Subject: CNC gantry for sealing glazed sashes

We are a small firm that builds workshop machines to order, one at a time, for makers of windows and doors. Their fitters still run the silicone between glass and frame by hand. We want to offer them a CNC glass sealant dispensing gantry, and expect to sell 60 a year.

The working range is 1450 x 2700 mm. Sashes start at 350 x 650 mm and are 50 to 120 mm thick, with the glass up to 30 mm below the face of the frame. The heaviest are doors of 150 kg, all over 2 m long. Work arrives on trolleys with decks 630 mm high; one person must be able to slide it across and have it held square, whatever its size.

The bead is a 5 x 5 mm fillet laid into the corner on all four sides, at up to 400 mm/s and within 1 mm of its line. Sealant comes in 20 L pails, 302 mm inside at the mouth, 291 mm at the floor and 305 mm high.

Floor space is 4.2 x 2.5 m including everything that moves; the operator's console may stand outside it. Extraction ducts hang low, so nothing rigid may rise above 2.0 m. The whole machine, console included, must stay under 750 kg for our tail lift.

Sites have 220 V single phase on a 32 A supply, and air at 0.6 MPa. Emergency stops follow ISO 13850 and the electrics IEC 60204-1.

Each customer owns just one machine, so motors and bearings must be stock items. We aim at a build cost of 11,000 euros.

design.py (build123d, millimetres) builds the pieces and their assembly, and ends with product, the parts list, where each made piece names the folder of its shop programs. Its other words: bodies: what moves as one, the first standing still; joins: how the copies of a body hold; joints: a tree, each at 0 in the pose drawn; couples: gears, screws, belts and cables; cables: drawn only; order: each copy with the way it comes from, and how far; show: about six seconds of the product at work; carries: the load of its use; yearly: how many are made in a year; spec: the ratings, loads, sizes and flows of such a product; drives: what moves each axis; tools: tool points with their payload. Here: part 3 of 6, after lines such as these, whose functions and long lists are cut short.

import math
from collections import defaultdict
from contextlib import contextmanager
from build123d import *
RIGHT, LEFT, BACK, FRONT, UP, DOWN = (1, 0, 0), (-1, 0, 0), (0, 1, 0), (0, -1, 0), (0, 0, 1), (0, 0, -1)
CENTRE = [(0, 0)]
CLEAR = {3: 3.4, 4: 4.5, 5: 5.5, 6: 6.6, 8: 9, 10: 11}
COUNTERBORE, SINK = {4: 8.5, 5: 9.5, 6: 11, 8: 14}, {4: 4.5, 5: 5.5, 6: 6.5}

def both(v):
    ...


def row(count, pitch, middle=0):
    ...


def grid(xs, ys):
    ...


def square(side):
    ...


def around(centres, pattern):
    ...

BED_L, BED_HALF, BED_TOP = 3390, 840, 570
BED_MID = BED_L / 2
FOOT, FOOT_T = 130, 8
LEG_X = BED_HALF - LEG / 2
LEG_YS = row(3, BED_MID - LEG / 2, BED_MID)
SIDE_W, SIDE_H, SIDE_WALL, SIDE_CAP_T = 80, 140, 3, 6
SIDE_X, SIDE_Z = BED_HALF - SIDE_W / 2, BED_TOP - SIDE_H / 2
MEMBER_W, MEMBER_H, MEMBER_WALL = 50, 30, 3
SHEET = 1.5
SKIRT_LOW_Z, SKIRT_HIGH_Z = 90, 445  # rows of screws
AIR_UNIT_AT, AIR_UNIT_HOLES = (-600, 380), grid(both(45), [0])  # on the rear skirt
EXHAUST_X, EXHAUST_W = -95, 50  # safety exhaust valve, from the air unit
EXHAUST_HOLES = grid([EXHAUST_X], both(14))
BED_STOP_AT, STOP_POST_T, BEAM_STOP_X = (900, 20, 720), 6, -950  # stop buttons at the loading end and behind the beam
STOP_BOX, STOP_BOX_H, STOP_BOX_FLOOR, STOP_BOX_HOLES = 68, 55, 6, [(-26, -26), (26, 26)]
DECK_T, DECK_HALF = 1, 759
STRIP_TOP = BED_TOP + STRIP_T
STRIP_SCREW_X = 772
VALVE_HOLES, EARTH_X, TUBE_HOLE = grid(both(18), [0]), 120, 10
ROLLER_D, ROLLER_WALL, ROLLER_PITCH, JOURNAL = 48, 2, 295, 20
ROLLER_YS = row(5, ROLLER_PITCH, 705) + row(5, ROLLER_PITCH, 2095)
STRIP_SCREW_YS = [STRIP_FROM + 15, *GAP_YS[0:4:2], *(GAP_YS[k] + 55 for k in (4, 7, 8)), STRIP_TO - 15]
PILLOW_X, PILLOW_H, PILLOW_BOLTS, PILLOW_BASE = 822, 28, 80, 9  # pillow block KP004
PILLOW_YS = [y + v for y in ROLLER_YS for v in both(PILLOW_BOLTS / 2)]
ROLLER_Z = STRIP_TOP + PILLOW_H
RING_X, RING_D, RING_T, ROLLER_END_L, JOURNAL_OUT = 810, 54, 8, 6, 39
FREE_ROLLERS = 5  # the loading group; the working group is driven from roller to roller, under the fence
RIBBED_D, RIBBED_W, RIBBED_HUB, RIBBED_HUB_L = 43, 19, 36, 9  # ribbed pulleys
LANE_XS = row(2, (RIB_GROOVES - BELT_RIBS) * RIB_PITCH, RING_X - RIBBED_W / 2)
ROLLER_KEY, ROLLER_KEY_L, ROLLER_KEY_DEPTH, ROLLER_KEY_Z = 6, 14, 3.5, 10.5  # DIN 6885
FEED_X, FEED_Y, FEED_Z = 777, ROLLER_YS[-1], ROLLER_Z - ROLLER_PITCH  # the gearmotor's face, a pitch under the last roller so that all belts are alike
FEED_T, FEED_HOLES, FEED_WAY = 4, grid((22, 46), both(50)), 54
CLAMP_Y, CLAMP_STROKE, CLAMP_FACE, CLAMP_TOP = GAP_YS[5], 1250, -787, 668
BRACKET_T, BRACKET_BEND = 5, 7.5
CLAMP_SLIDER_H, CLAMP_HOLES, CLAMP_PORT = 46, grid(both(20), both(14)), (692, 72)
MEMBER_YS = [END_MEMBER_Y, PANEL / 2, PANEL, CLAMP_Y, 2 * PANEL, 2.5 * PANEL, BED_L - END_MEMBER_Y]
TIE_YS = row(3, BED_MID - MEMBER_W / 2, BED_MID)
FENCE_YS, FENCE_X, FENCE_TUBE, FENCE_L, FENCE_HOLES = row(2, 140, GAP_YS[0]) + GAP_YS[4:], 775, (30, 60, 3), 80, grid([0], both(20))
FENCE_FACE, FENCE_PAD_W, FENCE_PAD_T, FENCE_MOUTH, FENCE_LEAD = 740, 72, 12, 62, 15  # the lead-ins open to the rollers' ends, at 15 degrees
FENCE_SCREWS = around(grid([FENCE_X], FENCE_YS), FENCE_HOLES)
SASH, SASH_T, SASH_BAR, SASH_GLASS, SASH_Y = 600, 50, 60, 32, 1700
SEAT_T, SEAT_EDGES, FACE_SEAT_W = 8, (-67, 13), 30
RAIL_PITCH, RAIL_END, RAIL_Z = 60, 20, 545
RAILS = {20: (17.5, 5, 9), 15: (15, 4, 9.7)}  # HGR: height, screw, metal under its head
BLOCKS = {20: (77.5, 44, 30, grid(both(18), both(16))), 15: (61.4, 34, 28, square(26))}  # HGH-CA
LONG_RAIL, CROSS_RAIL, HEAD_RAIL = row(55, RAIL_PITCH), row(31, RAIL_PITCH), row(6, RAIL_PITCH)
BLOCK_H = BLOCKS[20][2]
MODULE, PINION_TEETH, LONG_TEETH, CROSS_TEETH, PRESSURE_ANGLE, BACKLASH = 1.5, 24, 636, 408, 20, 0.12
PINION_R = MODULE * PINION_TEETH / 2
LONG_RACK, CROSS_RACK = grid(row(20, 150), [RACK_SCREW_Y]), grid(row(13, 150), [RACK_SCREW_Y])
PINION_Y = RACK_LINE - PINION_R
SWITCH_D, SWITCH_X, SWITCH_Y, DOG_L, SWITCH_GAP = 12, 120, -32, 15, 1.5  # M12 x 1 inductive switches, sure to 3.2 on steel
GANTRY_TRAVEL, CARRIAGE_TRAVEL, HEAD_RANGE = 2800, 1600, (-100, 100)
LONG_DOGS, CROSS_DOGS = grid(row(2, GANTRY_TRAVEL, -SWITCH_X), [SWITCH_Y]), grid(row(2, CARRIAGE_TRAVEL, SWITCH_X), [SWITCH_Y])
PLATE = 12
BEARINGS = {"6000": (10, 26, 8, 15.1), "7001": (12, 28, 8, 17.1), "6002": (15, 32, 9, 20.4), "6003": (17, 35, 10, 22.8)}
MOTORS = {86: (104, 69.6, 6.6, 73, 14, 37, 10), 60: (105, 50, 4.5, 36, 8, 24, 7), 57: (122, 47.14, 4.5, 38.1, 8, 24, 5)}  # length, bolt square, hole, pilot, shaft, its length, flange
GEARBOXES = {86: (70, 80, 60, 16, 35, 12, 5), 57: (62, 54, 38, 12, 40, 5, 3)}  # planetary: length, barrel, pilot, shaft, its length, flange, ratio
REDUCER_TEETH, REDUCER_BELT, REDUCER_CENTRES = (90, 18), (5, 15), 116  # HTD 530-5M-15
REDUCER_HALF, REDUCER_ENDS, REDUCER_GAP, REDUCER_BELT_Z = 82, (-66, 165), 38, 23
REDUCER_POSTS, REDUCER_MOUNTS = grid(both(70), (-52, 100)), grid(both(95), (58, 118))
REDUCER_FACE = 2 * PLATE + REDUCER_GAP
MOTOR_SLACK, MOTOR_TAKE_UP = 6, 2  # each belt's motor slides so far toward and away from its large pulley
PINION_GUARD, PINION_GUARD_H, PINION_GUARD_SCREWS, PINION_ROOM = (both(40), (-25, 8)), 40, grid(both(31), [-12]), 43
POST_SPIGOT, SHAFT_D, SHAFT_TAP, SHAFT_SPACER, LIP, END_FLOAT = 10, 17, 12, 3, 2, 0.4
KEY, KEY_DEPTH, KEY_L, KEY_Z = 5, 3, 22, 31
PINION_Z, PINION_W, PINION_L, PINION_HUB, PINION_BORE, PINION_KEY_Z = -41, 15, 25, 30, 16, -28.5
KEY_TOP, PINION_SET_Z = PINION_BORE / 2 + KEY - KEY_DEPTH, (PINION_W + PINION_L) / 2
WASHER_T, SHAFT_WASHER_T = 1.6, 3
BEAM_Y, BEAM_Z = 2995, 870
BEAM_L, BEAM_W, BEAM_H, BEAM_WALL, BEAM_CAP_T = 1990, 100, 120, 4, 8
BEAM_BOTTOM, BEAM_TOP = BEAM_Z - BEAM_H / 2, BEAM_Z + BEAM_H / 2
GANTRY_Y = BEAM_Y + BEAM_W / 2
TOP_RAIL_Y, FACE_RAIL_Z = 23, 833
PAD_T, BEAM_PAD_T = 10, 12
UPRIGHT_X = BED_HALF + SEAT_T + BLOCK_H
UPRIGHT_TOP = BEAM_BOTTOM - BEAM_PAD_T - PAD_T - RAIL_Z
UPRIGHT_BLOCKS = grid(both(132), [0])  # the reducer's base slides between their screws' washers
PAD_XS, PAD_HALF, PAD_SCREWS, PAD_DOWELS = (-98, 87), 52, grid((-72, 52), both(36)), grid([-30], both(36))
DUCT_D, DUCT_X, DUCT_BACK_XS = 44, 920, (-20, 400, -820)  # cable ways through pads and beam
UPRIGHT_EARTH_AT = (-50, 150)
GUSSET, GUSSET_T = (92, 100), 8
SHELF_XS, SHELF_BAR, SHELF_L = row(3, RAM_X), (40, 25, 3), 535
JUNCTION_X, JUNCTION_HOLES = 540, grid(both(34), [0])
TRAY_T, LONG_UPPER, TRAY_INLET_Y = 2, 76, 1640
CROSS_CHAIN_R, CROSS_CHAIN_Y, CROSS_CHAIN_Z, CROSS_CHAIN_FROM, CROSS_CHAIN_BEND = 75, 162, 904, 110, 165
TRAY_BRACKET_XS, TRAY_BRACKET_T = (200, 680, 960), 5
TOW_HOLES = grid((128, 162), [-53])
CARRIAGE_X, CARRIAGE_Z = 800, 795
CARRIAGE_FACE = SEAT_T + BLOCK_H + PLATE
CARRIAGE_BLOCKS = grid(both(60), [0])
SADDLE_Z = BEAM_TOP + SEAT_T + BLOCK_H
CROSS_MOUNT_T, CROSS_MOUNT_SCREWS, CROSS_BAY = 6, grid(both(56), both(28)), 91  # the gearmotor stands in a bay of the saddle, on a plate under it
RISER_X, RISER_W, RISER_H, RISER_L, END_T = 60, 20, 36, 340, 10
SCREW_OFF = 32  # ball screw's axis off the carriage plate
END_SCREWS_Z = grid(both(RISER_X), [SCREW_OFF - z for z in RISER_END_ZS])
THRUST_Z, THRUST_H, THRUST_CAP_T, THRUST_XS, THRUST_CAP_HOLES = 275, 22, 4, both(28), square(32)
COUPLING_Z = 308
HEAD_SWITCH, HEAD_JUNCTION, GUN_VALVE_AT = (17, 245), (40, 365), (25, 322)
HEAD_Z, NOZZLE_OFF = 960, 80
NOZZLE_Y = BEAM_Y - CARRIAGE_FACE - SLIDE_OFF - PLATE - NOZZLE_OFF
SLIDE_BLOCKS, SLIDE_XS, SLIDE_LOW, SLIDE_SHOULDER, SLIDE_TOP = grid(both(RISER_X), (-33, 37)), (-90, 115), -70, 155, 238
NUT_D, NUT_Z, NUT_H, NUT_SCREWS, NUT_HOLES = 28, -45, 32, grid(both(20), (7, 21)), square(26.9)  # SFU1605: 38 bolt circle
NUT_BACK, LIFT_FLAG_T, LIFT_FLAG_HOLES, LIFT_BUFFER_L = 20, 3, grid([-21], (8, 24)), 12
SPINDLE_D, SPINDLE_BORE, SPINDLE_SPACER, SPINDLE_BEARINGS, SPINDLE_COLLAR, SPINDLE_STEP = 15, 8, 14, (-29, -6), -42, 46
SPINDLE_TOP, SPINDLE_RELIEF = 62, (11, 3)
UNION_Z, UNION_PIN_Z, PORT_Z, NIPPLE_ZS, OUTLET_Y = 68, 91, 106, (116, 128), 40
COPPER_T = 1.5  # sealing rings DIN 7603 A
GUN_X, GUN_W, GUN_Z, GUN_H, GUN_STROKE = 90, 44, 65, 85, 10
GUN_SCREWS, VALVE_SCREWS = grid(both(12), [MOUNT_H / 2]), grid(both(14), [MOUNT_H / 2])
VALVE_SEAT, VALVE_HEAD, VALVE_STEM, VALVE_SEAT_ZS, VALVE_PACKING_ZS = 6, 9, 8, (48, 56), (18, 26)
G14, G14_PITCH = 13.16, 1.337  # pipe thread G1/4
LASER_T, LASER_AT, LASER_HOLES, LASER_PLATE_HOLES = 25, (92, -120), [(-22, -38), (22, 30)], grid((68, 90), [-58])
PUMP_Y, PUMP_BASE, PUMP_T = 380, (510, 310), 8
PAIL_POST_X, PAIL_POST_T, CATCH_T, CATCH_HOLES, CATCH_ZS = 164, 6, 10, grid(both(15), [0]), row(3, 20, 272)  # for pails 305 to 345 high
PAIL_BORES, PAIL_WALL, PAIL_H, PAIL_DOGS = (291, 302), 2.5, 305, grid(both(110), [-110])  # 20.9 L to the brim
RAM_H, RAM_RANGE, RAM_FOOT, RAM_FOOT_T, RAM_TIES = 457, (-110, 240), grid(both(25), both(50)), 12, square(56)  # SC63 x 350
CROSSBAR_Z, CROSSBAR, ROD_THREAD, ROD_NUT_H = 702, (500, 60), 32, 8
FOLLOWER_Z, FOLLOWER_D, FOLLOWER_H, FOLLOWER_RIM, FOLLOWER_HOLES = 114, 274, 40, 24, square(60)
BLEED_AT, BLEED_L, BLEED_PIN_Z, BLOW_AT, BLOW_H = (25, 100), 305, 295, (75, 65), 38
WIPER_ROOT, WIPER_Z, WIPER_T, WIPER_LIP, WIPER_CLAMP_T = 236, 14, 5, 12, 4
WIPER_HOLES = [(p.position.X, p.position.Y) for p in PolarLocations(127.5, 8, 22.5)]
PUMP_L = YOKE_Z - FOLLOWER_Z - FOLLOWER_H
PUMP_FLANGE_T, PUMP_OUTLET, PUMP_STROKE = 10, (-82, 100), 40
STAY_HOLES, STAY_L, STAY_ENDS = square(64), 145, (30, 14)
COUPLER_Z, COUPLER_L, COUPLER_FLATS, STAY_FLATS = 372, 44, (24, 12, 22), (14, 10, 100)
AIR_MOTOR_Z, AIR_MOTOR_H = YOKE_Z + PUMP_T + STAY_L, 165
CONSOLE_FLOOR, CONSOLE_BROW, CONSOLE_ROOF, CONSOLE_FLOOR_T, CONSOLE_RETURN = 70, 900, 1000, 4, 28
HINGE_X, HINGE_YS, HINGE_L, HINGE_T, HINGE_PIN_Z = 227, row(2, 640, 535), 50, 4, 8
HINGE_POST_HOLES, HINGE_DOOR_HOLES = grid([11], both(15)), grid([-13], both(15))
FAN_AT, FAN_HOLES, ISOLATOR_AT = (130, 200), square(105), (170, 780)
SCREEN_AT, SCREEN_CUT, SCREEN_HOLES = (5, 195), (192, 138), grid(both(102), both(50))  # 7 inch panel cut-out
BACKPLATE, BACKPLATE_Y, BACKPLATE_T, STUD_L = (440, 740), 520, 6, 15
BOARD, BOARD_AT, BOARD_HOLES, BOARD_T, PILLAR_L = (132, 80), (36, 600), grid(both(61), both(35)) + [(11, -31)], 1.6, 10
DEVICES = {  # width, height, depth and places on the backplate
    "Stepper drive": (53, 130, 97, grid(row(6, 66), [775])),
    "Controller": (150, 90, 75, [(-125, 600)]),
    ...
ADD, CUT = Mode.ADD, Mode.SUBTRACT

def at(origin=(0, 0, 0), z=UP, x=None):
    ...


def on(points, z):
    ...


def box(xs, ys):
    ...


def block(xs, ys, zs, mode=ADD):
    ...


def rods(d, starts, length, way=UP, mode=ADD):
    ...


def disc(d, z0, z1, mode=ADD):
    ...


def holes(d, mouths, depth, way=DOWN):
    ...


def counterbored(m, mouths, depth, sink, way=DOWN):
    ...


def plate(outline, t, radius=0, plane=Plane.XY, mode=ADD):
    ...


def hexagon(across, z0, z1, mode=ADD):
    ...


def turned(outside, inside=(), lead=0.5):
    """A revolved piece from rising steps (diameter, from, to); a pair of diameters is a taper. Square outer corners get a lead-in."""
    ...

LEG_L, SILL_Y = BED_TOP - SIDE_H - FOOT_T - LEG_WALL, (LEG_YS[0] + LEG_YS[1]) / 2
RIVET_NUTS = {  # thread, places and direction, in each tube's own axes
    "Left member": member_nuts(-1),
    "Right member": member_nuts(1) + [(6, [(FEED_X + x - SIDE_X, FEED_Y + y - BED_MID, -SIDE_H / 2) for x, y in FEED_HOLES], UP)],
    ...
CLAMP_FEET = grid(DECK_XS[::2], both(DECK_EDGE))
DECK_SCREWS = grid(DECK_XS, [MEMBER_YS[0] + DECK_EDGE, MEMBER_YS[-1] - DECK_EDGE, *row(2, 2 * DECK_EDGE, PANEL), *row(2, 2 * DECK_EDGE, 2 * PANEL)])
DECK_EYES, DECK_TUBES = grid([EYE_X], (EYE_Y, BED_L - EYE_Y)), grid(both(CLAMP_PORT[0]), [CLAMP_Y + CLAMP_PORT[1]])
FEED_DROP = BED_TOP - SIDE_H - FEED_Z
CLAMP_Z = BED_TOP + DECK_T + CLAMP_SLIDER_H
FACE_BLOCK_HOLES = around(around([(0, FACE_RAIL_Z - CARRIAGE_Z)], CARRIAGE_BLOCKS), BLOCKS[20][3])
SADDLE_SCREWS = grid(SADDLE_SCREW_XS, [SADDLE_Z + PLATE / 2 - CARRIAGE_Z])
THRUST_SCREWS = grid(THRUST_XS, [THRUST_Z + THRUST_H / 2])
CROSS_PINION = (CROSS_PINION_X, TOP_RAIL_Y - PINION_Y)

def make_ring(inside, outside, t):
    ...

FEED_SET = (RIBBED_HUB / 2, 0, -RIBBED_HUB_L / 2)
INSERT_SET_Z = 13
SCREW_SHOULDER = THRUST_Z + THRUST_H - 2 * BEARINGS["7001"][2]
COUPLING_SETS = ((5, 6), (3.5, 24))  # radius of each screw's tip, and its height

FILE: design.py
def make_valve_body():
    """Sealant comes in at the top, passes the seat and leaves by the elbow at the back."""
    port, (shoulder, top) = PORT_Z - GUN_Z, (z - GUN_Z for z in NIPPLE_ZS)
    with BuildPart() as p:
        plate(box(both(GUN_W / 2), both(GUN_W / 2)), GUN_H, 3)
        block(both(9), (GUN_W / 2, OUTLET_Y + 9), (port - 9, shoulder))
        rods(G14, [(0, OUTLET_Y, shoulder)], top - shoulder)
        disc(12.5, 0, VALVE_PACKING_ZS[0], CUT)
        disc(14, *VALVE_PACKING_ZS, CUT)
        holes(3, [(0, -GUN_W / 2, VALVE_PACKING_ZS[0] - 4)], GUN_W / 2, BACK)  # weep hole
        disc(11.8, 0, GUN_H, CUT)
        disc(14, *VALVE_SEAT_ZS, CUT)
        disc(G14, GUN_H - 13, GUN_H, CUT)
        holes(6.5, [(0, 0, port)], OUTLET_Y + 4, BACK)
        holes(6, [(0, OUTLET_Y, top)], top - port)
        holes(CLEAR[5], [(x, -GUN_W / 2, z) for x, z in VALVE_SCREWS], GUN_W, BACK)
    return p.part


def make_valve_seat():
    low, top = VALVE_SEAT_ZS
    cone = top - (VALVE_HEAD - VALVE_SEAT) / 2
    with BuildPart() as p:
        turned([(14, low, top)], [(VALVE_SEAT, low, cone), ((VALVE_SEAT, VALVE_HEAD), cone, top)], lead=0)
    return p.part


def make_needle():
    """Piston, stem and head. Spring and sealant press the cone on its seat; on the way the stem draws the bead back"""
    top, stem, neck = VALVE_SEAT_ZS[1], VALVE_PACKING_ZS[1] + 2, 3.5
    cone = top - (VALVE_HEAD - neck) / 2
    with BuildPart() as p:
        turned([(31.9, -32, -24), (12, -24, 5), (VALVE_STEM, 5, stem), (neck, stem, cone), ((neck, VALVE_HEAD), cone, top), (VALVE_HEAD, top, top + 4)], lead=0)
    return p.part


UNION_RACE, UNION_SEAL_ZS, UNION_STEM = (UNION_Z + 6, UNION_Z + 16), (UNION_Z + 26, UNION_Z + 31), 12
UNION_SOCKET = (SPINDLE_TOP - 11, SPINDLE_TOP + COPPER_T)


def make_union():
    """The housing rides on its own shaft's ball races, which take the sealant's thrust; a pin holds it against turning"""
    with BuildPart() as p:
        turned([(34, UNION_Z, NIPPLE_ZS[0]), (G14, *NIPPLE_ZS)])
        rods(6, [(0, 16, UNION_PIN_Z)], 40, BACK)
        disc(6, UNION_Z, NIPPLE_ZS[1], CUT)
        disc(UNION_STEM + 0.1, UNION_Z, UNION_SEAL_ZS[1] + 5, CUT)
        disc(24.1, UNION_RACE[0] - 0.05, UNION_RACE[1] + 0.05, CUT)
        disc(18, *UNION_SEAL_ZS, CUT)
    return p.part


def make_union_shaft():
    top = UNION_SEAL_ZS[1] + 4
    with BuildPart() as p:
        hexagon(19, UNION_SOCKET[0], UNION_Z - 1)
        disc(UNION_STEM, UNION_Z - 1, top)
        disc(24, *UNION_RACE)
        disc(G14, *UNION_SOCKET, CUT)
        disc(SPINDLE_BORE, UNION_SOCKET[1], top, CUT)
    return p.part


LINK_SPAN, HOSE_NUT_Z = math.hypot(GUN_X, OUTLET_Y), NIPPLE_ZS[0] + 2


def make_link_hose():
    ends, top = [(0, 0), (LINK_SPAN, 0)], NIPPLE_ZS[1] + 32
    with BuildPart() as p:
        with BuildSketch(Plane.XY.offset(HOSE_NUT_Z)):
            with Locations(*ends):
                RegularPolygon(19 / 2, 6, major_radius=False)
        extrude(amount=16)
        rods(15, on(ends, HOSE_NUT_Z), top - HOSE_NUT_Z)
        holes(6, on(ends, top), top - HOSE_NUT_Z)
        holes(G14, on(ends, HOSE_NUT_Z), NIPPLE_ZS[1] - HOSE_NUT_Z, UP)
        with BuildSketch(Plane.XY.offset(top)):
            Circle(5)
            Circle(3, mode=CUT)
        revolve(axis=Axis((LINK_SPAN / 2, 0, top), BACK), revolution_arc=180)
    return p.part


SWIVEL_H, ELBOW_L, ELBOW_WAY = 260, 90, Vector(-0.5, 0.3, 0.8).normalized()


def make_hose_swivel():
    with BuildPart() as p:
        turned([(G14, -12, 0), (20, 0, 135), (40, 135, 175), (30, 175, 205), (20, 205, SWIVEL_H)], lead=1)
        hexagon(27, 116, 132)
        hexagon(36, 178, 200)
        with Locations((0, 0, SWIVEL_H)):
            Sphere(12)
        rods(21, [(0, 0, SWIVEL_H)], ELBOW_L, ELBOW_WAY)
        disc(8, -12, SWIVEL_H + 2, CUT)
        holes(12, [(0, 0, SWIVEL_H)], ELBOW_L, ELBOW_WAY)
    return p.part


RAM_PORTS, RAM_PISTON_Z = (30, RAM_H - 16), 45 - RAM_RANGE[0]


def make_ram_cylinder():
    with BuildPart() as p:
        plate(box(both(37.5), both(62)), RAM_FOOT_T, 4)
        for z, high in ((0, 45), (RAM_H - 32, 32)):
            plate(box(both(37.5), both(37.5)), high, 8, Plane.XY.offset(z))
        disc(40, RAM_H, RAM_H + 20)
        rods(8, on(RAM_TIES, 45), RAM_H - 77)
        rods(14, [(0, 37.5, z) for z in RAM_PORTS], 14, BACK)
        block((20, 36), (24, 40), (55, 85))  # reed switch: pail empty
        disc(69.2, 45, RAM_H - 32, CUT)
        disc(20.1, 45, RAM_H + 20, CUT)
        holes(8, on(RAM_TIES, RAM_H), 16)
        holes(CLEAR[8], on(RAM_FOOT, RAM_FOOT_T), RAM_FOOT_T)
    return p.part


def make_ram_barrel():
    return make_ring(63, 69, RAM_H - 77)


def make_ram_rod():
    shoulder = CROSSBAR_Z - ROD_NUT_H
    with BuildPart() as p:
        turned([(62.9, RAM_PISTON_Z, RAM_PISTON_Z + 30), (20, RAM_PISTON_Z + 30, shoulder), (16, shoulder, shoulder + ROD_THREAD)])
    return p.part


def make_pump_air_set():
    with BuildPart() as p:
        block((21, 110), both(37), (0, 4))
        block((48, 110), both(25), (-45, 0))
        rods(26, [(64, 0, -75), (94, 0, -75)], 30)
        rods(28, [(64, -25, -22), (94, -25, -22)], 16, FRONT)
        rods(9, [(108, 0, -20)], 55, Vector(1, 0, -0.8).normalized())
        holes(CLEAR[8], on(RAM_TIES[2:], 4), 4)
    return p.part


def make_pump_housing():
    """Lower housing, barrel, upper housing with outlet elbow and bleed valve, flange and solvent cup."""
    t, (y, z) = PUMP_FLANGE_T, PUMP_OUTLET
    with BuildPart() as p:
        turned([(35.9, -8, 0), (108, 0, t), (54, t, 35), (46, 35, 80), (54, 80, PUMP_L - t), (112, PUMP_L - t, PUMP_L), (60, PUMP_L, PUMP_L + 50)])
        rods(26, [(0, 0, z)], 13 - y, FRONT)
        rods(24, [(0, y, z)], 70)
        rods(12, [(0, 0, z)], 50, BACK)
        disc(30, -8, PUMP_L, CUT)
        disc(38, 12, 20, CUT)
        disc(40, PUMP_L - 15, PUMP_L + 15, CUT)
        disc(54, PUMP_L + 15, PUMP_L + 50, CUT)
        holes(13, [(0, 0, z)], 7 - y, FRONT)
        holes(12, [(0, y, z)], 70, UP)
        holes(CLEAR[10], on(STAY_HOLES, PUMP_L) + on(FOLLOWER_HOLES, t), t)
    return p.part


def make_pump_gland():
    with BuildPart() as p:
        turned([(40, PUMP_L - 15, PUMP_L + 15), (48, PUMP_L + 15, PUMP_L + 28)], [(21.1, PUMP_L - 15, PUMP_L + 28)])
    return p.part


def make_pump_check():
    with BuildPart() as p:
        turned([(38, 12, 20)], [(8.1, 12, 20)], lead=0)
        holes(7, on(square(14), 20), 8)
    return p.part


def make_pump_plunger():
    """Shovel, check rod, piston with the upper check's ports, plunger and threaded end."""
    top = COUPLER_Z - FOLLOWER_Z - FOLLOWER_H
    with BuildPart() as p:
        turned([(27, -18, -14), (8, -14, 48), (29.9, 48, 66), (21, 66, top), (12, top, top + 18)])
        holes(3, on(square(18), 66), 18)
    return p.part


def make_air_motor():
    with BuildPart() as p:
        turned([(112, 0, 22), (102, 22, AIR_MOTOR_H - 30), (108, AIR_MOTOR_H - 30, AIR_MOTOR_H)], lead=2)
        block(both(22), (40, 72), (50, 130))
        disc(95, 45, 65 + PUMP_STROKE, CUT)
        disc(18.1, 0, 45, CUT)
        holes(10, on(STAY_HOLES, 0), 18, UP)
    return p.part


def make_air_motor_piston():
    low, z = COUPLER_Z + COUPLER_L - AIR_MOTOR_Z, 45 + PUMP_STROKE / 2
    with BuildPart() as p:
        turned([(12, low - 18, low), (18, low, z), (94.9, z, z + 20)])
    return p.part


def pail_radius(z):
    return (PAIL_BORES[0] + (PAIL_BORES[1] - PAIL_BORES[0]) * z / PAIL_H) / 2


def make_pail():
    from_floor = (Align.CENTER, Align.CENTER, Align.MIN)
    with BuildPart() as p:
        disc(314, PAIL_H - 54, PAIL_H - 47)  # the handle, folded down at the front
        block(both(135), (-160, 0), (0, PAIL_H), Mode.INTERSECT)
        block(both(45), (-160, -140), (PAIL_H - 58, PAIL_H - 43))
        Cone(pail_radius(0) + PAIL_WALL, pail_radius(PAIL_H) + PAIL_WALL, PAIL_H, align=from_floor)
        for z in (PAIL_H - 8, PAIL_H - 36, PAIL_H - 70):
            disc(322, z, z + 8)
        with Locations((0, 0, PAIL_WALL)):
            Cone(pail_radius(PAIL_WALL), pail_radius(PAIL_H), PAIL_H - PAIL_WALL, align=from_floor, mode=CUT)
    return p.part


def make_wiper_ring():
    """A flat ring, 312 across; the pail's wall bends its lip up"""
    root, rim, wall = WIPER_ROOT / 2 + 0.5, FOLLOWER_D / 2, pail_radius(FOLLOWER_Z + WIPER_Z + WIPER_LIP) + 0.5
    with BuildPart() as p:
        with BuildSketch(Plane.XZ):
            Polygon((root, 0), (rim + 3, 0), (wall, WIPER_LIP - 3), (wall, WIPER_LIP + 3), (wall - WIPER_T, WIPER_LIP + 3), (wall - WIPER_T, WIPER_LIP - 1),
                    (rim + 1, WIPER_T), (root, WIPER_T), align=None)
        revolve(axis=Axis.Z)
        holes(CLEAR[5], on(WIPER_HOLES, WIPER_T), WIPER_T)
    return p.part

def make_blow_valve():
    with BuildPart() as p:
        turned([(10, -FOLLOWER_RIM, 0), (14, 0, BLOW_H)])
        hexagon(17, 0, 20)
    return p.part


def make_solenoid_valve(coils):
    with BuildPart() as p:
        block(both(32), both(12), (0, 18))
        for s in both(1)[:coils]:
            block((70 * s, 32 * s), both(11), (0, 28))
        rods(9, on(grid(row(3, 10), [0]), 18), 10)
        holes(CLEAR[4], on(VALVE_HOLES, 18), 18)
    return p.part


def make_air_unit():
    with BuildPart() as p:
        block(both(70), both(22), (0, 50))
        rods(38, [(0, -22, 26)], 90, FRONT)
        rods(32, [(0, 22, 26), (-48, 22, 26)], 40, BACK)
        rods(40, [(0, 0, 50)], 16)
        block((34, 64), (22, 52), (10, 40))
        holes(5, on(AIR_UNIT_HOLES, 0), 12, UP)
    return p.part


def make_exhaust_valve():
    """Body, coil and silencer"""
    with BuildPart() as p:
        block(row(2, EXHAUST_W, EXHAUST_X), both(22), (0, 50))
        block(row(2, 24, EXHAUST_X), (22, 62), (10, 40))
        rods(20, [(EXHAUST_X, -22, 26)], 45, FRONT)
        holes(5, on(EXHAUST_HOLES, 0), 12, UP)
    return p.part


# ---------------------------------------------------------------- bought: electrics
SWITCH_L = 42


def make_barrel_sensor():
    with BuildPart() as p:
        turned([(SWITCH_D, 0, SWITCH_L - 6), (9, SWITCH_L - 6, SWITCH_L)])
    return p.part


def make_laser_sensor():
    with BuildPart() as p:
        plate(box(both(30), (-47, 40)), LASER_T, 4)
        block(both(20), (-47, -46), (6, 21), CUT)
        rods(10, [(12, 40, 14)], 10, BACK)
        holes(CLEAR[4], on(LASER_HOLES, LASER_T), LASER_T)
    return p.part


JUNCTION_PORTS = grid(row(3, 18), both(9))


def make_junction_box():
    with BuildPart() as p:
        plate(box(both(41), both(20)), 18, 5)
        rods(13, on(JUNCTION_PORTS, 18), 10)
        holes(CLEAR[4], on(JUNCTION_HOLES, 18), 18)
    return p.part


def make_grommet(hole, bore, t):
    with BuildPart() as p:
        turned([(hole + 2, -t - 2, -t), (hole, -t, 0), (hole + 8, 0, 3)], [(bore, -t - 2, 3)], lead=0)
    return p.part


LUG_T, LUG_END = 0.8, (0, 20, 2.8)


def make_earth_lug():
    with BuildPart() as p:
        disc(11, 0, LUG_T)
        block(both(2.5), (0, 12), (0, LUG_T))
        rods(5.4, [LUG_END], 10, FRONT)
        disc(6.4, 0, LUG_T, CUT)
    return p.part


def make_gland(m, across, bore):
    with BuildPart() as p:
        turned([(m, -9, 0), (across, 0, 26)], lead=1)
        hexagon(across, 0, 5)
        disc(bore, -9, 26, CUT)
    return p.part


def make_device(name):
    """A unit on the backplate: its case with vents, a terminal ledge at each end, and two lugs."""
    w, h, deep, _ = DEVICES[name]
    with BuildPart() as p:
        block(both(w / 2), both(h / 2 + 12), (0, 3))
        block(both(w / 2), both(h / 2), (0, deep - 15))
        block(both(w / 2), both(h / 2 - 14), (0, deep))
        holes(4, on(grid(row(int(w / 9), 8), both(h / 2 - 7)), deep - 15), 2)
        with Locations(*on(grid(both(w / 2), row(int(h / 14), 10)), deep / 2 - 6)):
            Box(3, 4, deep / 2, mode=CUT)
        holes(CLEAR[4], on(grid([0], both(h / 2 + 6)), 3), 3)
    return p.part


def make_pillar():
    with BuildPart() as p:
        hexagon(5.5, 0, PILLAR_L)
        disc(3, -5, 0)
        disc(3, PILLAR_L - 8, PILLAR_L, CUT)
    return p.part


def make_touch_screen():
    with BuildPart() as p:
        plate(box(both(110), both(78)), 9, 5)
        block(both(SCREEN_CUT[0] / 2 - 1), both(SCREEN_CUT[1] / 2 - 1), (-32, 0))
        block(both(88), both(56), (8, 9), CUT)
        holes(4, on(SCREEN_HOLES, 0), 7.5, UP)
    return p.part


def make_screen_glass():
    with BuildPart() as p:
        block(both(88), both(56), (8, 9))
    return p.part


def make_button(head):
    with BuildPart() as p:
        turned([(20, -42, -14), (22, -14, 0), (29, 0, 9), (22, 9, 13), (head, 13, 24)])
        fillet(p.edges().sort_by(Axis.Z)[-1], 0.5)
    return p.part


STOP_GLAND = (0, -STOP_BOX / 2 - 12, 22)


def make_stop_box():
    with BuildPart() as p:
        plate(box(both(STOP_BOX / 2), both(STOP_BOX / 2)), STOP_BOX_H, 5)
        rods(16, [STOP_GLAND], 12, BACK)
        holes(5.2, [STOP_GLAND], STOP_BOX / 2, BACK)
        disc(50, STOP_BOX_FLOOR, STOP_BOX_H - 8, CUT)
        disc(22, STOP_BOX_H - 8, STOP_BOX_H, CUT)
        counterbored(4, on(STOP_BOX_HOLES, STOP_BOX_H), STOP_BOX_H, STOP_BOX_H - STOP_BOX_FLOOR)
    return p.part


def make_isolator():
    with BuildPart() as p:
        turned([(20, -42, -14), (22, -14, 0)])
        plate(box(both(32), both(32)), 6, 5)
        disc(48, 6, 16)
        block(both(6), both(26), (16, 32))
    return p.part


def make_fan():
    with BuildPart() as p:
        plate(box(both(60), both(60)), 25, 6)
        disc(114, 0, 25, CUT)
        disc(42, 0, 25)
        with Locations((0, 0, 12)):
            with PolarLocations(38, 7):
                Box(40, 22, 1.5, rotation=(40, 0, 0))
        holes(4, on(FAN_HOLES, 25), 25)
    return p.part


def make_hinge_post():
    """The leaf on the cabinet, with the outer knuckles and the pin"""
    top = SHEET + HINGE_T
    with BuildPart() as p:
        block((0.5, 19), both(HINGE_L / 2), (0, top))
        rods(10, [(0, -HINGE_L / 2, HINGE_PIN_Z)], HINGE_L, BACK)
        block(both(5.5), both(HINGE_L / 4), (0, 20), CUT)
        rods(5, [(0, -HINGE_L / 2, HINGE_PIN_Z)], HINGE_L, BACK)
        holes(CLEAR[4], on(HINGE_POST_HOLES, top), top)
    return p.part


def make_hinge_leaf():
    top, half = SHEET + HINGE_T, HINGE_L / 4 - 0.2
    with BuildPart() as p:
        block((-21, -5.5), both(HINGE_L / 2), (SHEET, top))
        block((-5.5, -0.5), both(half), (SHEET, top))
        rods(10, [(0, -half, HINGE_PIN_Z)], 2 * half, BACK)
        holes(5.1, [(0, -half, HINGE_PIN_Z)], 2 * half, BACK)
        holes(CLEAR[4], on(HINGE_DOOR_HOLES, top), HINGE_T)
    return p.part


def make_levelling_foot():
    with BuildPart() as p:
        turned([(50, 0, 8), ((50, 18), 8, 20), (10, 20, CONSOLE_FLOOR + 2)])
    return p.part


SASH_SIGHT, PANE_HALF, PANE_ZS = SASH / 2 - SASH_BAR, SASH / 2 - SASH_BAR + 12, (SASH_GLASS - 6, SASH_GLASS)


def glazing(room, mode):
    block(both(PANE_HALF + room), both(PANE_HALF + room), (PANE_ZS[0] - room, PANE_ZS[1] + room), mode)


def make_sash_frame():
    with BuildPart() as p:
        block(both(SASH / 2), both(SASH / 2), (0, SASH_T))
        block(both(SASH_SIGHT), both(SASH_SIGHT), (0, SASH_T), CUT)
        glazing(3, CUT)
    return p.part


def make_sash_gasket():
    with BuildPart() as p:
        glazing(3, ADD)
        block(both(PANE_HALF + 2), both(PANE_HALF + 2), (PANE_ZS[0] + 0.5, PANE_ZS[1] - 0.5), CUT)
        block(both(SASH_SIGHT + 4), both(SASH_SIGHT + 4), (0, SASH_T), CUT)  # set back, to leave the joint for the sealant
    return p.part


def make_sash_glass():
    with BuildPart() as p:
        glazing(0, ADD)
    return p.part

# ---------------------------------------------------------------- fitting: each call gives copies their place, body and step of assembly
PLACES, BODIES, JOINS, JOINTS, COUPLES, STEPS = defaultdict(list), defaultdict(list, frame=[]), [], [], [], [[]]
WORLD = Location()
LOOM_PITCH, LOOM_BEND = 8.5, 26


def point(frame, *p):
    return (frame * Pos(*p)).position


def heading(frame, way=UP):
    return [round(v, 6) for v in point(frame, *way) - frame.position]


def via(body, frame, *points, radius=LOOM_BEND):
    """Corners of a cable."""
    return [(body, point(frame, *p), radius) for p in points]


def copy_of(piece, place, body):
    PLACES[piece].append(place)
    BODIES[body].append(f"{piece}-{len(PLACES[piece])}")
    return BODIES[body][-1]


def fit(piece, place, body="frame", way=UP, travel=60, **joins):
    """One copy, which comes from way (in its own axes) or along a list of moves; weld=[...] and the like join it to others."""
    name = copy_of(piece, place, body)
    STEPS[-1].append({"put": [name], **({"from": heading(place, way), "travel": travel} if isinstance(way, tuple) else {"in_place" if isinstance(way, str) else "path": way})})
    JOINS.extend([name, other, how] for how, others in joins.items() for other in others)
    return name


def fit_all(piece, places, body="frame", way=UP, travel=30):
    names = [copy_of(piece, place, body) for place in places]
    STEPS[-1].append({"put": names, "from": heading(places[0], way), "travel": travel})
    return names


def fit_unit(parts, place, way=UP, travel=60):
    """The parts (piece, body) of one bought unit, in one step."""
    names = [copy_of(piece, place * (shift[0] if shift else WORLD), body) for piece, body, *shift in parts]
    STEPS[-1].append({"put": names, "from": heading(place, way), "travel": travel})
    return names


def screws(piece, frame, points, z, body="frame", way=UP):
    return fit_all(piece, [frame * at(p, way) for p in on(points, z)], body, travel=int(piece.rpartition("x")[2]) + 5 if "screw" in piece else 10)


def set_screw(frame, tip, way, body):
    return fit("Set screw M5x6", frame * at(tip, way) * Pos(0, 0, 6), body, travel=20)


def bearing(name, place, housing, body, shaft_body, way=UP):
    """Without a housing to be pressed into, its outer ring floats."""
    outer, inner = fit_unit([(f"Bearing {name} outer", body), (f"Bearing {name} inner", shaft_body)], place, way)
    if housing:
        JOINS.append([outer, housing, "press"])
    return inner


def switch(place, nut_z, body):
    fit("Home switch", place, body, travel=40)
    fit("Thin nut M12", place * Pos(0, 0, nut_z), body, travel=40)
    return place


def stop_station(place, body):
    fit("Stop box", place, body)
    screws("Cap screw M4x12", place, STOP_BOX_HOLES, STOP_BOX_FLOOR, body)
    fit("Stop button", place * Pos(0, 0, STOP_BOX_H), body)
    return via(body, place * Pos(0, 0, STOP_GLAND[2]), (0, STOP_GLAND[1] - 40, 0), (0, -10, 0))


def earth(place, body="frame"):
    fit("Toothed lock washer", place, body)
    fit("Earth lug", place * Pos(0, 0, LUG_T), body)
    screws("Cap screw M6x12", place, CENTRE, 2 * LUG_T, body)
    return via(body, place * Pos(LUG_END), (0, 35, 0), (0, 0, 0))


@contextmanager
def aside(name, way=None, travel=None, path=None):
    STEPS.append([])
    yield
    steps = STEPS.pop()
    STEPS[-1] += [{"group": name, "steps": [{"put": steps[0]["put"]}, *steps[1:]]}, {"put": ["@" + name], **({"path": path} if path else {"from": list(way), "travel": travel})}]


def joint(name, kind, base, frame, way=UP, **more):
    JOINTS.append({"name": name, "type": kind, "on": base, "moves": name, "at": list(frame.position), "axis": heading(frame, way), **more})


def rail(piece, frame, xs, body):
    fit(piece, frame, body)
    screws("Cap screw M5x16", frame, grid(xs, [0]), RAILS[20][2], body)


def rack(piece, frame, points, dogs, body):
    name = fit(piece, frame, body)
    fit_all("Dog", [frame * Pos(*p) for p in dogs], body)
    screws("Cap screw M5x16", frame, points + dogs, RAILS[20][2], body)
    return name


def gearmotor(piece, face, body, shaft, rotor, ratio, turn=0, way=UP):
    """A stepper with its planetary gearbox; turn: how its output shaft stands."""
    case, sun, output = fit_unit([(piece, body), (piece + " rotor", rotor), (piece + " shaft", shaft, Rot(0, 0, turn))], face, way)
    joint(rotor, "hinge", body, face, DOWN)
    COUPLES.append({"follows": rotor, "drive": shaft, "ratio": ratio, "between": [sun, output], "unit": True})
    return [case, sun]


def mesh_angle(along):
    """How a pinion stands at that place on its rack."""
    return math.degrees(along / PINION_R) % (360 / PINION_TEETH)


def pinion_on(spun, body, shaft, sense, mate):
    """sense: how the rack runs to the axis."""
    place = spun * Pos(0, 0, PINION_Z)
    pinion = fit("Pinion", place, shaft, DOWN, 40)
    set_screw(place, (KEY_TOP, 0, PINION_SET_Z), RIGHT, shaft)
    joint(shaft, "hinge", body, spun)
    COUPLES.append({"follows": shaft, "drive": body, "ratio": sense * math.degrees(1 / PINION_R), "between": [pinion, mate]})


def reducer(name, frame, body, along, sense, mate):
    """Belt reducer with its motor."""
    shaft, rotor = f"{name} pinion", f"{name} motor"
    spun = frame * Rot(0, 0, mesh_angle(along))
    face = frame * at((0, REDUCER_CENTRES, REDUCER_FACE), DOWN, LEFT)
    small_at = frame * Pos(0, REDUCER_CENTRES, REDUCER_BELT_Z)
    bolts = around([(0, REDUCER_CENTRES)], square(MOTORS[86][1]))
    with aside(f"{name} reducer", heading(frame), 80):
        base = fit("Reducer base", frame, body)
        inner = bearing("6003", frame * Pos(0, 0, LIP), base, body, shaft)
        axle = fit("Pinion shaft", spun, shaft, DOWN, 80, press=[inner])
        fit("Key", spun * at((PINION_BORE / 2 - KEY_DEPTH, 0, PINION_KEY_Z), RIGHT), shaft, travel=10)
        pinion_on(spun, body, shaft, sense, mate)
        fit("Pinion guard", frame * Pos(0, 0, -PINION_GUARD_H), body, DOWN)
        screws("Cap screw M4x20", frame, PINION_GUARD_SCREWS, PLATE, body)
        fit("Pulley spacer", frame * Pos(0, 0, PLATE), shaft)
        fit("Key", spun * at((SHAFT_D / 2 - KEY_DEPTH, 0, KEY_Z), RIGHT), shaft, travel=10)
        large = fit("Large pulley", spun * Pos(0, 0, REDUCER_BELT_Z), shaft)
        fit("Pulley spacer", frame * Pos(0, 0, PLATE + REDUCER_GAP - SHAFT_SPACER), shaft)
        fit_all("Reducer post", [frame * Pos(*p) for p in on(REDUCER_POSTS, PLATE)], body)
        belt = fit("Reducer belt", frame * Pos(0, 0, REDUCER_BELT_Z), body)
        with aside(f"{name} motor plate", heading(frame), 60):
            fit("Reducer plate", frame * at((0, 0, REDUCER_FACE), DOWN, LEFT), body)
            JOINS.append([bearing("6003", frame * Pos(0, 0, PLATE + REDUCER_GAP), None, body, shaft, DOWN), axle, "press"])
        with aside(f"{name} motor with pulley", path=[heading(frame, (0, 0.5 - MOTOR_SLACK, 0)), heading(frame, (0, 0, 60))]):
            motor = fit_unit([("Axis motor", body), ("Axis rotor", rotor)], face)
            small = fit("Small pulley", small_at, rotor, DOWN)
            set_screw(small_at, (MOTORS[86][4] / 2, 0, 21.5), RIGHT, rotor)
        for x, y in bolts:
            fit("Nut M6", frame * at((x, y, REDUCER_FACE - PLATE), DOWN), body, (math.copysign(1, x), 0, 0), 70)
        screws("Cap screw M6x30", frame, bolts, REDUCER_FACE + MOTORS[86][6], body)
        screws("Cap screw M6x60", frame, REDUCER_POSTS, REDUCER_FACE, body)
        fit("Shaft washer", frame * Pos(0, 0, REDUCER_FACE - LIP), shaft)
        screws("Cap screw M6x12", frame, CENTRE, REDUCER_FACE - LIP + SHAFT_WASHER_T, shaft)
    screws("Washer M8", frame, REDUCER_MOUNTS, PLATE, body)
    screws("Cap screw M8x25", frame, REDUCER_MOUNTS, PLATE + WASHER_T, body)
    joint(rotor, "hinge", body, small_at)
    COUPLES.append({"follows": rotor, "drive": shaft, "between": [small, large], "belt": belt})
    return motor, face


# The welded bed
FLANKS = {s: at((s * (BED_HALF + SEAT_T), BED_MID, RAIL_Z), (s, 0, 0), (0, s, 0)) for s in both(1)}
legs, members = {}, {}
for s, piece in ((-1, "Left member"), (1, "Right member")):
    with aside(piece.lower() + " with legs", (s, 0, 0), 100):
        members[s] = fit(piece, Pos(s * SIDE_X, BED_MID, SIDE_Z))
        fit("Long seat", FLANKS[s], weld=[members[s]])
        for y, e in ((SIDE_CAP_T / 2, 1), (BED_L - SIDE_CAP_T / 2, -1)):
            fit("Member cap", at((s * SIDE_X, y + s * SIDE_CAP_T / 2, SIDE_Z), (0, -s, 0), (s, 0, 0)), way=(0, 0, s * e), weld=[members[s]])
        for y, turn in zip(LEG_YS, (0, 0, 90) if s > 0 else (270, 270, 180)):
            cap = fit("Leg cap", Pos(s * LEG_X, y, FOOT_T + LEG_L), way=DOWN, weld=[members[s]])
            legs[s, y] = fit("Leg", Pos(s * LEG_X, y, FOOT_T + LEG_L / 2) * Rot(0, 0, turn), way=DOWN, weld=[cap])
            fit("Foot", Pos(s * LEG_X, y, 0), way=DOWN, weld=[legs[s, y]])
        for y, e, ends in ((SILL_Y, 1, LEG_YS[:2]), (BED_L - SILL_Y, -1, LEG_YS[1:])):
            fit("Sill", at((s * (BED_HALF - MEMBER_W / 2), y, SKIRT_LOW_Z), (0, 0, s * e), (s, 0, 0)), way=RIGHT, travel=100, weld=[legs[s, end] for end in ends])
    if s < 0:
        ties = [fit("Tie", Pos(0, y, SKIRT_LOW_Z) * Rot(0, 0, turn), way=way, weld=[legs[s, leg]])
                for y, leg, turn, way in zip(TIE_YS, LEG_YS, (0, 0, 180), (RIGHT, RIGHT, LEFT))]
        bearers = [fit("Cross member", Pos(0, y, BED_TOP - MEMBER_H / 2), way=RIGHT, weld=[members[s]]) for y in MEMBER_YS]
JOINS += [[tie, legs[1, y], "weld"] for tie, y in zip(ties, LEG_YS)] + [[bearer, members[1], "weld"] for bearer in bearers]
EARTH_BOSS = Pos(EARTH_X, BED_MID, SKIRT_LOW_Z + MEMBER_H / 2)
fit("Weld boss", EARTH_BOSS, weld=[ties[1]])
BED_STOP = at(BED_STOP_AT, FRONT)
fit("Stop post", BED_STOP * Pos(0, 0, -STOP_POST_T), way=RIGHT, weld=[members[1]])
for piece, rows in RIVET_NUTS.items():
    for k, place in enumerate(PLACES[piece], 1):
        for m, mouths, way in rows:
            nuts = fit_all(f"Rivet nut M{m}", [place * at(p, -Vector(way)) for p in mouths])
            JOINS += [[nut, f"{piece}-{k}", "stake"] for nut in nuts]  # pulled blind until they bulge behind the wall

# Roller drive, clamp valve, rails and racks, while the bed is open
FEED = at((FEED_X, FEED_Y, FEED_Z), RIGHT)
FEED_FACE = FEED * Rot(0, 0, -90)
joint("feed", "hinge", "frame", FEED, DOWN)
with aside("gearmotor on its bracket", DOWN, 100):
    fit("Feed bracket", FEED)
    feed_motor = gearmotor("Gearmotor", FEED_FACE, "frame", "feed", "feed motor", GEARBOXES[86][6], way=DOWN)
    screws("Cap screw M6x12", FEED, square(MOTORS[86][1]), FEED_T)
    feed_pulley = fit("Feed pulley", FEED_FACE * Pos(0, 0, RING_X - RIBBED_W - FEED_X), "feed")
    set_screw(PLACES["Feed pulley"][0], (KEY_TOP, *FEED_SET[1:]), RIGHT, "feed")
for piece, z in (("Washer M6", 0), ("Cap screw M6x16", -WASHER_T)):
    screws(piece, Pos(FEED_X, FEED_Y, FEED_Z + FEED_DROP - FEED_T), FEED_HOLES, z, way=DOWN)
CLAMP_VALVE = Pos(0, BED_MID, SKIRT_LOW_Z + MEMBER_H / 2)
fit("Clamp valve", CLAMP_VALVE)
screws("Cap screw M4x30", CLAMP_VALVE, VALVE_HOLES, 18)
bed_earth = earth(EARTH_BOSS * Pos(0, 0, STUD_L))
for s in both(1):
    rail("Long rail", FLANKS[s], LONG_RAIL, "frame")
long_racks = {s: rack("Long rack", FLANKS[s], LONG_RACK, LONG_DOGS, "frame") for s in both(1)}

# Deck, strips and clamp
DECK = Pos(0, 0, BED_TOP)
EYES = [DECK * at(p, DOWN) for p in on(DECK_EYES, 14)]
for eye, piece in zip(EYES, ("Front deck", "Rear deck")):
    with aside(piece.lower() + " with sensor", UP, 80):
        fit(piece, DECK)
        fit("Work sensor", eye)
        fit("Thin nut M12", eye * Pos(0, 0, 14))
        fit("Thin nut M12", eye * at((0, 0, 14 - DECK_T), DOWN))
fit("Middle deck", DECK)
fit_all("Small grommet", [DECK * Pos(*p) for p in on(DECK_TUBES, DECK_T)])
screws("Button screw M5x10", DECK, DECK_SCREWS, DECK_T)
fit("Left strip", Pos(-SIDE_X, 0, BED_TOP))
fit("Right strip", Pos(SIDE_X, 0, BED_TOP))
screws("Button screw M5x20", WORLD, grid(both(STRIP_SCREW_X), STRIP_SCREW_YS), STRIP_TOP)
CLAMP = Pos(0, CLAMP_Y, BED_TOP + DECK_T)
clamp_cylinder = fit_unit([("Rodless cylinder", "frame"), ("Rodless slider", "clamp", Pos(-CLAMP_STROKE / 2, 0))], CLAMP)
screws("Cap screw M5x25", CLAMP, CLAMP_FEET, 11)
joint("clamp", "slide", "frame", CLAMP * Pos(-CLAMP_STROKE / 2, 0, 32), RIGHT, range=[0, CLAMP_STROKE])

# Rollers
roller_tubes, roller_pulleys = [], {}
for k, y in enumerate(ROLLER_YS):
    body, driven = f"roller {k + 1}", k >= FREE_ROLLERS
    with aside(body + " with bearings", UP, 120):
        roller_tubes.append(fit("Driven tube" if driven else "Roller tube", at((ROLLER_END_L + RING_T - RING_X, y, ROLLER_Z), RIGHT), body))
        left, right = (at((s * (RING_X - t), y, ROLLER_Z), (s, 0, 0), (0, s, 0)) for s, t in ((-1, RING_T), (1, RIBBED_W if driven else RING_T)))
        fit("Roller end", left, body, weld=roller_tubes[-1:])
        fit("Driven end" if driven else "Roller end", right, body, weld=roller_tubes[-1:])
        fit("Roller ring", left, body)
        if driven:
            fit("Roller key", right * at((JOURNAL / 2 - ROLLER_KEY_DEPTH, 0, ROLLER_KEY_Z), RIGHT), body, travel=20)
            roller_pulleys[body] = fit("Roller pulley", right, body)
        else:
            fit("Roller ring", right, body)
        for s in both(1):
            pillow = at((s * PILLOW_X, y, ROLLER_Z), (s, 0, 0), (0, s, 0))
            fit_unit([("Pillow block", "frame"), ("Pillow insert", body)], pillow)
            set_screw(pillow, (0, JOURNAL / 2 - 0.015, INSERT_SET_Z), BACK, body)
    joint(body, "hinge", "frame", Pos(0, y, ROLLER_Z), LEFT)
# The elastic belts need no take-up: each is stretched on before the pillow blocks are bolted down, in the two lanes by turns
driver, driving = "feed", feed_pulley
for k, (body, pulley) in enumerate(reversed(roller_pulleys.items())):
    belt = fit("Roller belt", at((LANE_XS[1 - k % 2], ROLLER_YS[-1 - k], ROLLER_Z), RIGHT, BACK if k else DOWN), way="wound")
    COUPLES.append({"follows": body, "drive": driver, "between": [pulley, driving], "belt": belt})
    driver, driving = body, pulley
screws("Cap screw M8x20", WORLD, grid(both(PILLOW_X), PILLOW_YS), STRIP_TOP + PILLOW_BASE)
fit("Clamp plate", at((CLAMP_FACE - BRACKET_T, CLAMP_Y, CLAMP_Z), RIGHT), "clamp", BACK)
screws("Button screw M5x12", CLAMP * Pos(-CLAMP_STROKE / 2, 0), CLAMP_HOLES, CLAMP_SLIDER_H + BRACKET_T, "clamp")
fit_all("Fence", [Pos(FENCE_X, y, STRIP_TOP + FENCE_TUBE[1] / 2) for y in FENCE_YS], travel=70)
FENCE_TOP = Pos(0, 0, STRIP_TOP + FENCE_TUBE[1])
fit("Entry pad", FENCE_TOP)
fit("Fence pad", FENCE_TOP)
screws("Large washer M6", FENCE_TOP, FENCE_SCREWS, FENCE_PAD_T)
screws("Cap screw M6x80", FENCE_TOP, FENCE_SCREWS, FENCE_PAD_T + WASHER_T)  # 3 N m on the plastic, in threadlocker

# Uprights and beam
GANTRY = Pos(0, BEAM_Y, 0)
joint("gantry", "slide", "frame", Pos(0, GANTRY_Y, RAIL_Z), BACK, range=row(2, GANTRY_TRAVEL, BED_MID - GANTRY_Y))
UPRIGHTS = {s: FLANKS[s] * Pos(s * (GANTRY_Y - BED_MID), 0, BLOCK_H) for s in both(1)}
PADS = {s: at((s * UPRIGHT_X, GANTRY_Y, RAIL_Z + UPRIGHT_TOP), UP, (s, 0, 0)) for s in both(1)}
for s, side in ((-1, "left"), (1, "right")):
    for x, _ in UPRIGHT_BLOCKS:
        fit("Block 20", UPRIGHTS[s] * Pos(s * x, 0, -BLOCK_H), "gantry", (s, 0, 0), 480)
    with aside(side + " upright", (s, 0, 0), 150):
        upright = fit("Upright", UPRIGHTS[s], "gantry")
        top = fit("Upright pad", PADS[s], "gantry", weld=[upright])
        fit("Gusset", PADS[s] * at((0, GUSSET_T / 2, 0), FRONT, LEFT), "gantry", weld=[upright, top])
    for piece, z in (("Washer M5", PLATE), ("Cap screw M5x18", PLATE + 1)):
        screws(piece, UPRIGHTS[s], around(UPRIGHT_BLOCKS, BLOCKS[20][3]), z, "gantry")
TOP_WAY = GANTRY * at((0, TOP_RAIL_Y, BEAM_TOP + SEAT_T), UP, LEFT)
FACE_WAY = GANTRY * at((0, -SEAT_T, FACE_RAIL_Z), FRONT)
CROSS_CHAIN = GANTRY * Pos(CARRIAGE_X + CROSS_CHAIN_BEND, CROSS_CHAIN_Y, CROSS_CHAIN_Z)
BEAM_JUNCTION = GANTRY * at((JUNCTION_X, BEAM_W, BEAM_Z), BACK)
PUMP = GANTRY * Pos(0, PUMP_Y, BEAM_BOTTOM + PUMP_T)
PAIL_POSTS = [PUMP * at((s * (PAIL_POST_X + PAIL_POST_T), 0, 0), (-s, 0, 0), (0, -s, 0)) for s in both(1)]
with aside("beam", UP, 100):
    beam = fit("Beam", Pos(0, GANTRY_Y, BEAM_Z), "gantry")
    fit("Top seat", TOP_WAY, "gantry", weld=[beam])
    fit("Face seat", FACE_WAY, "gantry", weld=[beam])
    beam_pads = {s: fit("Beam pad", PADS[s] * Pos(0, 0, PAD_T), "gantry", DOWN, weld=[beam]) for s in both(1)}
    for s in both(1):
        fit("Beam cap", at((s * (BEAM_L + BEAM_CAP_T) / 2 - BEAM_CAP_T / 2, GANTRY_Y, BEAM_Z), RIGHT), "gantry", (0, 0, s), weld=[beam])
    bars = [fit("Shelf bar", GANTRY * Pos(x, SHELF_L / 2, BEAM_BOTTOM - SHELF_BAR[1] / 2), "gantry", DOWN, weld=[beam]) for x in SHELF_XS]
    pump_base = fit("Pump base", PUMP * Pos(0, 0, -PUMP_T), "gantry", weld=bars)
    for post in PAIL_POSTS:
        fit("Pail post", post, "gantry", BACK, weld=[pump_base])
    brackets = [fit("Tray bracket", GANTRY * at((x, BEAM_W, CROSS_CHAIN_Z - TRAY_T), RIGHT), "gantry", RIGHT, weld=[beam]) for x in TRAY_BRACKET_XS]
    fit("Cross tray", GANTRY * Pos(CROSS_CHAIN_FROM, CROSS_CHAIN_Y, CROSS_CHAIN_Z - TRAY_T), "gantry", weld=brackets)
    for p in PAD_DOWELS:
        fit("Dowel", PADS[1] * Pos(*p, 1), "gantry", DOWN, press=[beam_pads[1]])
    for name, frame, x in (("top", TOP_WAY, -CARRIAGE_X), ("face", FACE_WAY, CARRIAGE_X)):
        with aside(name + " rail with blocks", heading(frame), 60):
            rail("Cross rail", frame, CROSS_RAIL, "gantry")
            for u, _ in CARRIAGE_BLOCKS:
                fit("Block 20", frame * Pos(x + math.copysign(1, x) * u, 0), "carriage", (math.copysign(1, x), 0, 0), 240)
    cross_rack = rack("Cross rack", TOP_WAY, CROSS_RACK, CROSS_DOGS, "gantry")
    fit_all("Grommet", [GANTRY * at((x, BEAM_W, BEAM_Z), BACK) for x in DUCT_BACK_XS], "gantry")
    fit("Junction box", BEAM_JUNCTION, "gantry")
    screws("Cap screw M4x25", BEAM_JUNCTION, JUNCTION_HOLES, 18, "gantry")
    beam_stop = stop_station(GANTRY * at((BEAM_STOP_X, BEAM_W, BEAM_Z), BACK, DOWN), "gantry")
gantry_motors, gantry_faces, gantry_switches = {}, {}, {}
for s, side in ((-1, "left"), (1, "right")):
    for x, y in PAD_SCREWS:
        fit("Cap screw M10x20", PADS[s] * at((x, y, 0), DOWN), "gantry", [[0, 0, -25], [0, 10 * s * y, 0]])
    fit("Long grommet", PADS[s] * at((DUCT_X - UPRIGHT_X, 0, 0), DOWN), "gantry", travel=40)
    gantry_switches[s] = switch(UPRIGHTS[s] * Pos(-SWITCH_X, SWITCH_Y, DOG_L + SWITCH_GAP - BLOCK_H), BLOCK_H + PLATE - DOG_L - SWITCH_GAP, "gantry")
    gantry_motors[s], gantry_faces[s] = reducer(side, UPRIGHTS[s] * Pos(0, PINION_Y, PLATE), "gantry", s * (GANTRY_Y - BED_MID), s, long_racks[s])
gantry_earth = earth(UPRIGHTS[1] * Pos(*UPRIGHT_EARTH_AT, PLATE) * Rot(0, 0, -90), "gantry")
fit("Long tow arm", UPRIGHTS[1] * Pos(0, 0, PLATE), "gantry")
screws("Cap screw M5x12", UPRIGHTS[1], TOW_HOLES, PLATE + BRACKET_T, "gantry")

# Carriage and ball screw
SADDLE = GANTRY * Pos(CARRIAGE_X, 0, SADDLE_Z)
CARRIAGE = GANTRY * at((CARRIAGE_X, -CARRIAGE_FACE, CARRIAGE_Z), FRONT)
SCREW = GANTRY * Pos(CARRIAGE_X, -CARRIAGE_FACE - SCREW_OFF, CARRIAGE_Z)
HEAD = Pos(CARRIAGE_X, NOZZLE_Y, HEAD_Z)
SLIDE = HEAD * at((0, NOZZLE_OFF + PLATE, 0), FRONT)
NUT = SCREW * Pos(0, 0, HEAD_Z + NUT_Z - CARRIAGE_Z)
joint("carriage", "slide", "gantry", SADDLE, RIGHT, range=row(2, CARRIAGE_TRAVEL, -CARRIAGE_X))
joint("head", "slide", "carriage", NUT, range=list(HEAD_RANGE))
joint("ball screw", "hinge", "carriage", SCREW)
fit("Saddle", SADDLE, "carriage")
screws("Cap screw M5x12", SADDLE * Pos(0, TOP_RAIL_Y), around(CARRIAGE_BLOCKS, BLOCKS[20][3]), PLATE - SINK[5], "carriage")
fit("Carriage plate", CARRIAGE * Pos(0, 0, -PLATE), "carriage")
screws("Cap screw M5x12", CARRIAGE, FACE_BLOCK_HOLES, -SINK[5], "carriage")
screws("Cap screw M6x20", CARRIAGE, SADDLE_SCREWS, -SINK[6], "carriage")
for x in both(RISER_X):
    riser = CARRIAGE * at((x, RISER_L / 2, 0), UP, BACK)
    fit("Riser", riser, "carriage")
    fit("Head rail", riser * Pos(0, 0, RISER_H), "carriage")
    screws("Cap screw M4x55", riser, grid(HEAD_RAIL, [0]), RISER_H + RAILS[15][2], "carriage")
for p in SLIDE_BLOCKS:
    fit("Block 15", SLIDE * at((*p, -BLOCKS[15][2]), UP, BACK), "head", RIGHT, 240)

with aside("ball screw with thrust block", FRONT, 100):
    ball_screw, ball_nut = fit_unit([("Ball screw", "ball screw"), ("Ball nut", "head", Pos(0, 0, HEAD_Z + NUT_Z + NUT_H - CARRIAGE_Z))], SCREW)
    fit("Nut holder", NUT, "head", DOWN, 220)
    screws("Cap screw M5x20", NUT, NUT_HOLES, NUT_H + 10, "head")
    fit("Lift flag", NUT * at((0, NUT_BACK + LIFT_FLAG_T, 0), FRONT), "head", DOWN)
    screws("Button screw M4x10", PLACES["Lift flag"][0], LIFT_FLAG_HOLES, 0, "head", DOWN)
    fit("Lift buffer", NUT * Pos(0, 0, NUT_H + 10), "head", travel=150, glue=[ball_nut])  # meets the thrust block 8 past the home switch
    with aside("thrust block with bearings", UP, 80):
        thrust = fit("Thrust block", SCREW * Pos(0, 0, THRUST_Z), "carriage")
        for z in (SCREW_SHOULDER, SCREW_SHOULDER + BEARINGS["7001"][2]):
            JOINS.append([bearing("7001", SCREW * Pos(0, 0, z), thrust, "carriage", "ball screw"), ball_screw, "press"])
        fit("Thrust cap", SCREW * Pos(0, 0, THRUST_Z + THRUST_H), "carriage")
        screws("Cap screw M4x12", SCREW, THRUST_CAP_HOLES, THRUST_Z + THRUST_H + THRUST_CAP_T, "carriage")
    fit("Thin nut M12", SCREW * Pos(0, 0, THRUST_Z + THRUST_H), "ball screw")
screws("Cap screw M6x25", CARRIAGE, THRUST_SCREWS, -PLATE, "carriage", DOWN)
with aside("screw foot with bearing", DOWN, 30):
    fit("Screw foot", SCREW * Pos(0, 0, -END_T), "carriage")
    JOINS.append([bearing("6000", SCREW * Pos(0, 0, LIP - END_T), None, "carriage", "ball screw"), ball_screw, "press"])
fit_all("Cap screw M5x16", [SCREW * at(p, DOWN) for p in on(END_SCREWS_Z, SINK[5] - END_T)], "carriage")
COUPLING = SCREW * Pos(0, 0, COUPLING_Z) * Rot(0, 0, 90)
LIFT_FACE = SCREW * at((0, 0, RISER_L + END_T), DOWN, LEFT)
fit("Coupling", COUPLING, "ball screw")
fit("Lift motor plate", SCREW * Pos(0, 0, RISER_L), "carriage")
screws("Cap screw M5x20", SCREW, END_SCREWS_Z, RISER_L + END_T, "carriage")
lift_motor = fit_unit([("Lift motor", "carriage"), ("Lift rotor", "ball screw", Rot(0, 0, -90))], LIFT_FACE, DOWN)
screws("Cap screw M4x16", SCREW, square(MOTORS[60][1]), RISER_L + END_T + MOTORS[60][6], "carriage")
for r, z in COUPLING_SETS:
    set_screw(COUPLING, (-r, 0, z), LEFT, "ball screw")
COUPLES.append({"follows": "ball screw", "drive": "head", "ratio": -360 / 5, "between": [ball_screw, ball_nut], "unit": True})
REAR = CARRIAGE * Pos(0, 0, -PLATE)
HEAD_BOX, GUN_VALVE = REAR * at((*HEAD_JUNCTION, 0), DOWN), REAR * at((*GUN_VALVE_AT, 0), DOWN, LEFT)
HEAD_SWITCH_OUT = SCREW_OFF - NUT_BACK - LIFT_FLAG_T - SWITCH_GAP
head_switch = switch(CARRIAGE * at((*HEAD_SWITCH, HEAD_SWITCH_OUT), DOWN), PLATE + HEAD_SWITCH_OUT, "carriage")
fit("Junction box", HEAD_BOX, "carriage")
screws("Cap screw M4x25", HEAD_BOX, JUNCTION_HOLES, 18, "carriage")
fit("Solenoid valve", GUN_VALVE, "carriage")
screws("Cap screw M4x25", GUN_VALVE, VALVE_HOLES, 18, "carriage")
carriage_switch = switch(TOP_WAY * Pos(SWITCH_X - CARRIAGE_X, SWITCH_Y, DOG_L + SWITCH_GAP), BLOCK_H + PLATE - DOG_L - SWITCH_GAP, "carriage")
CROSS_MOUNT = SADDLE * Pos(*CROSS_PINION, -CROSS_MOUNT_T)
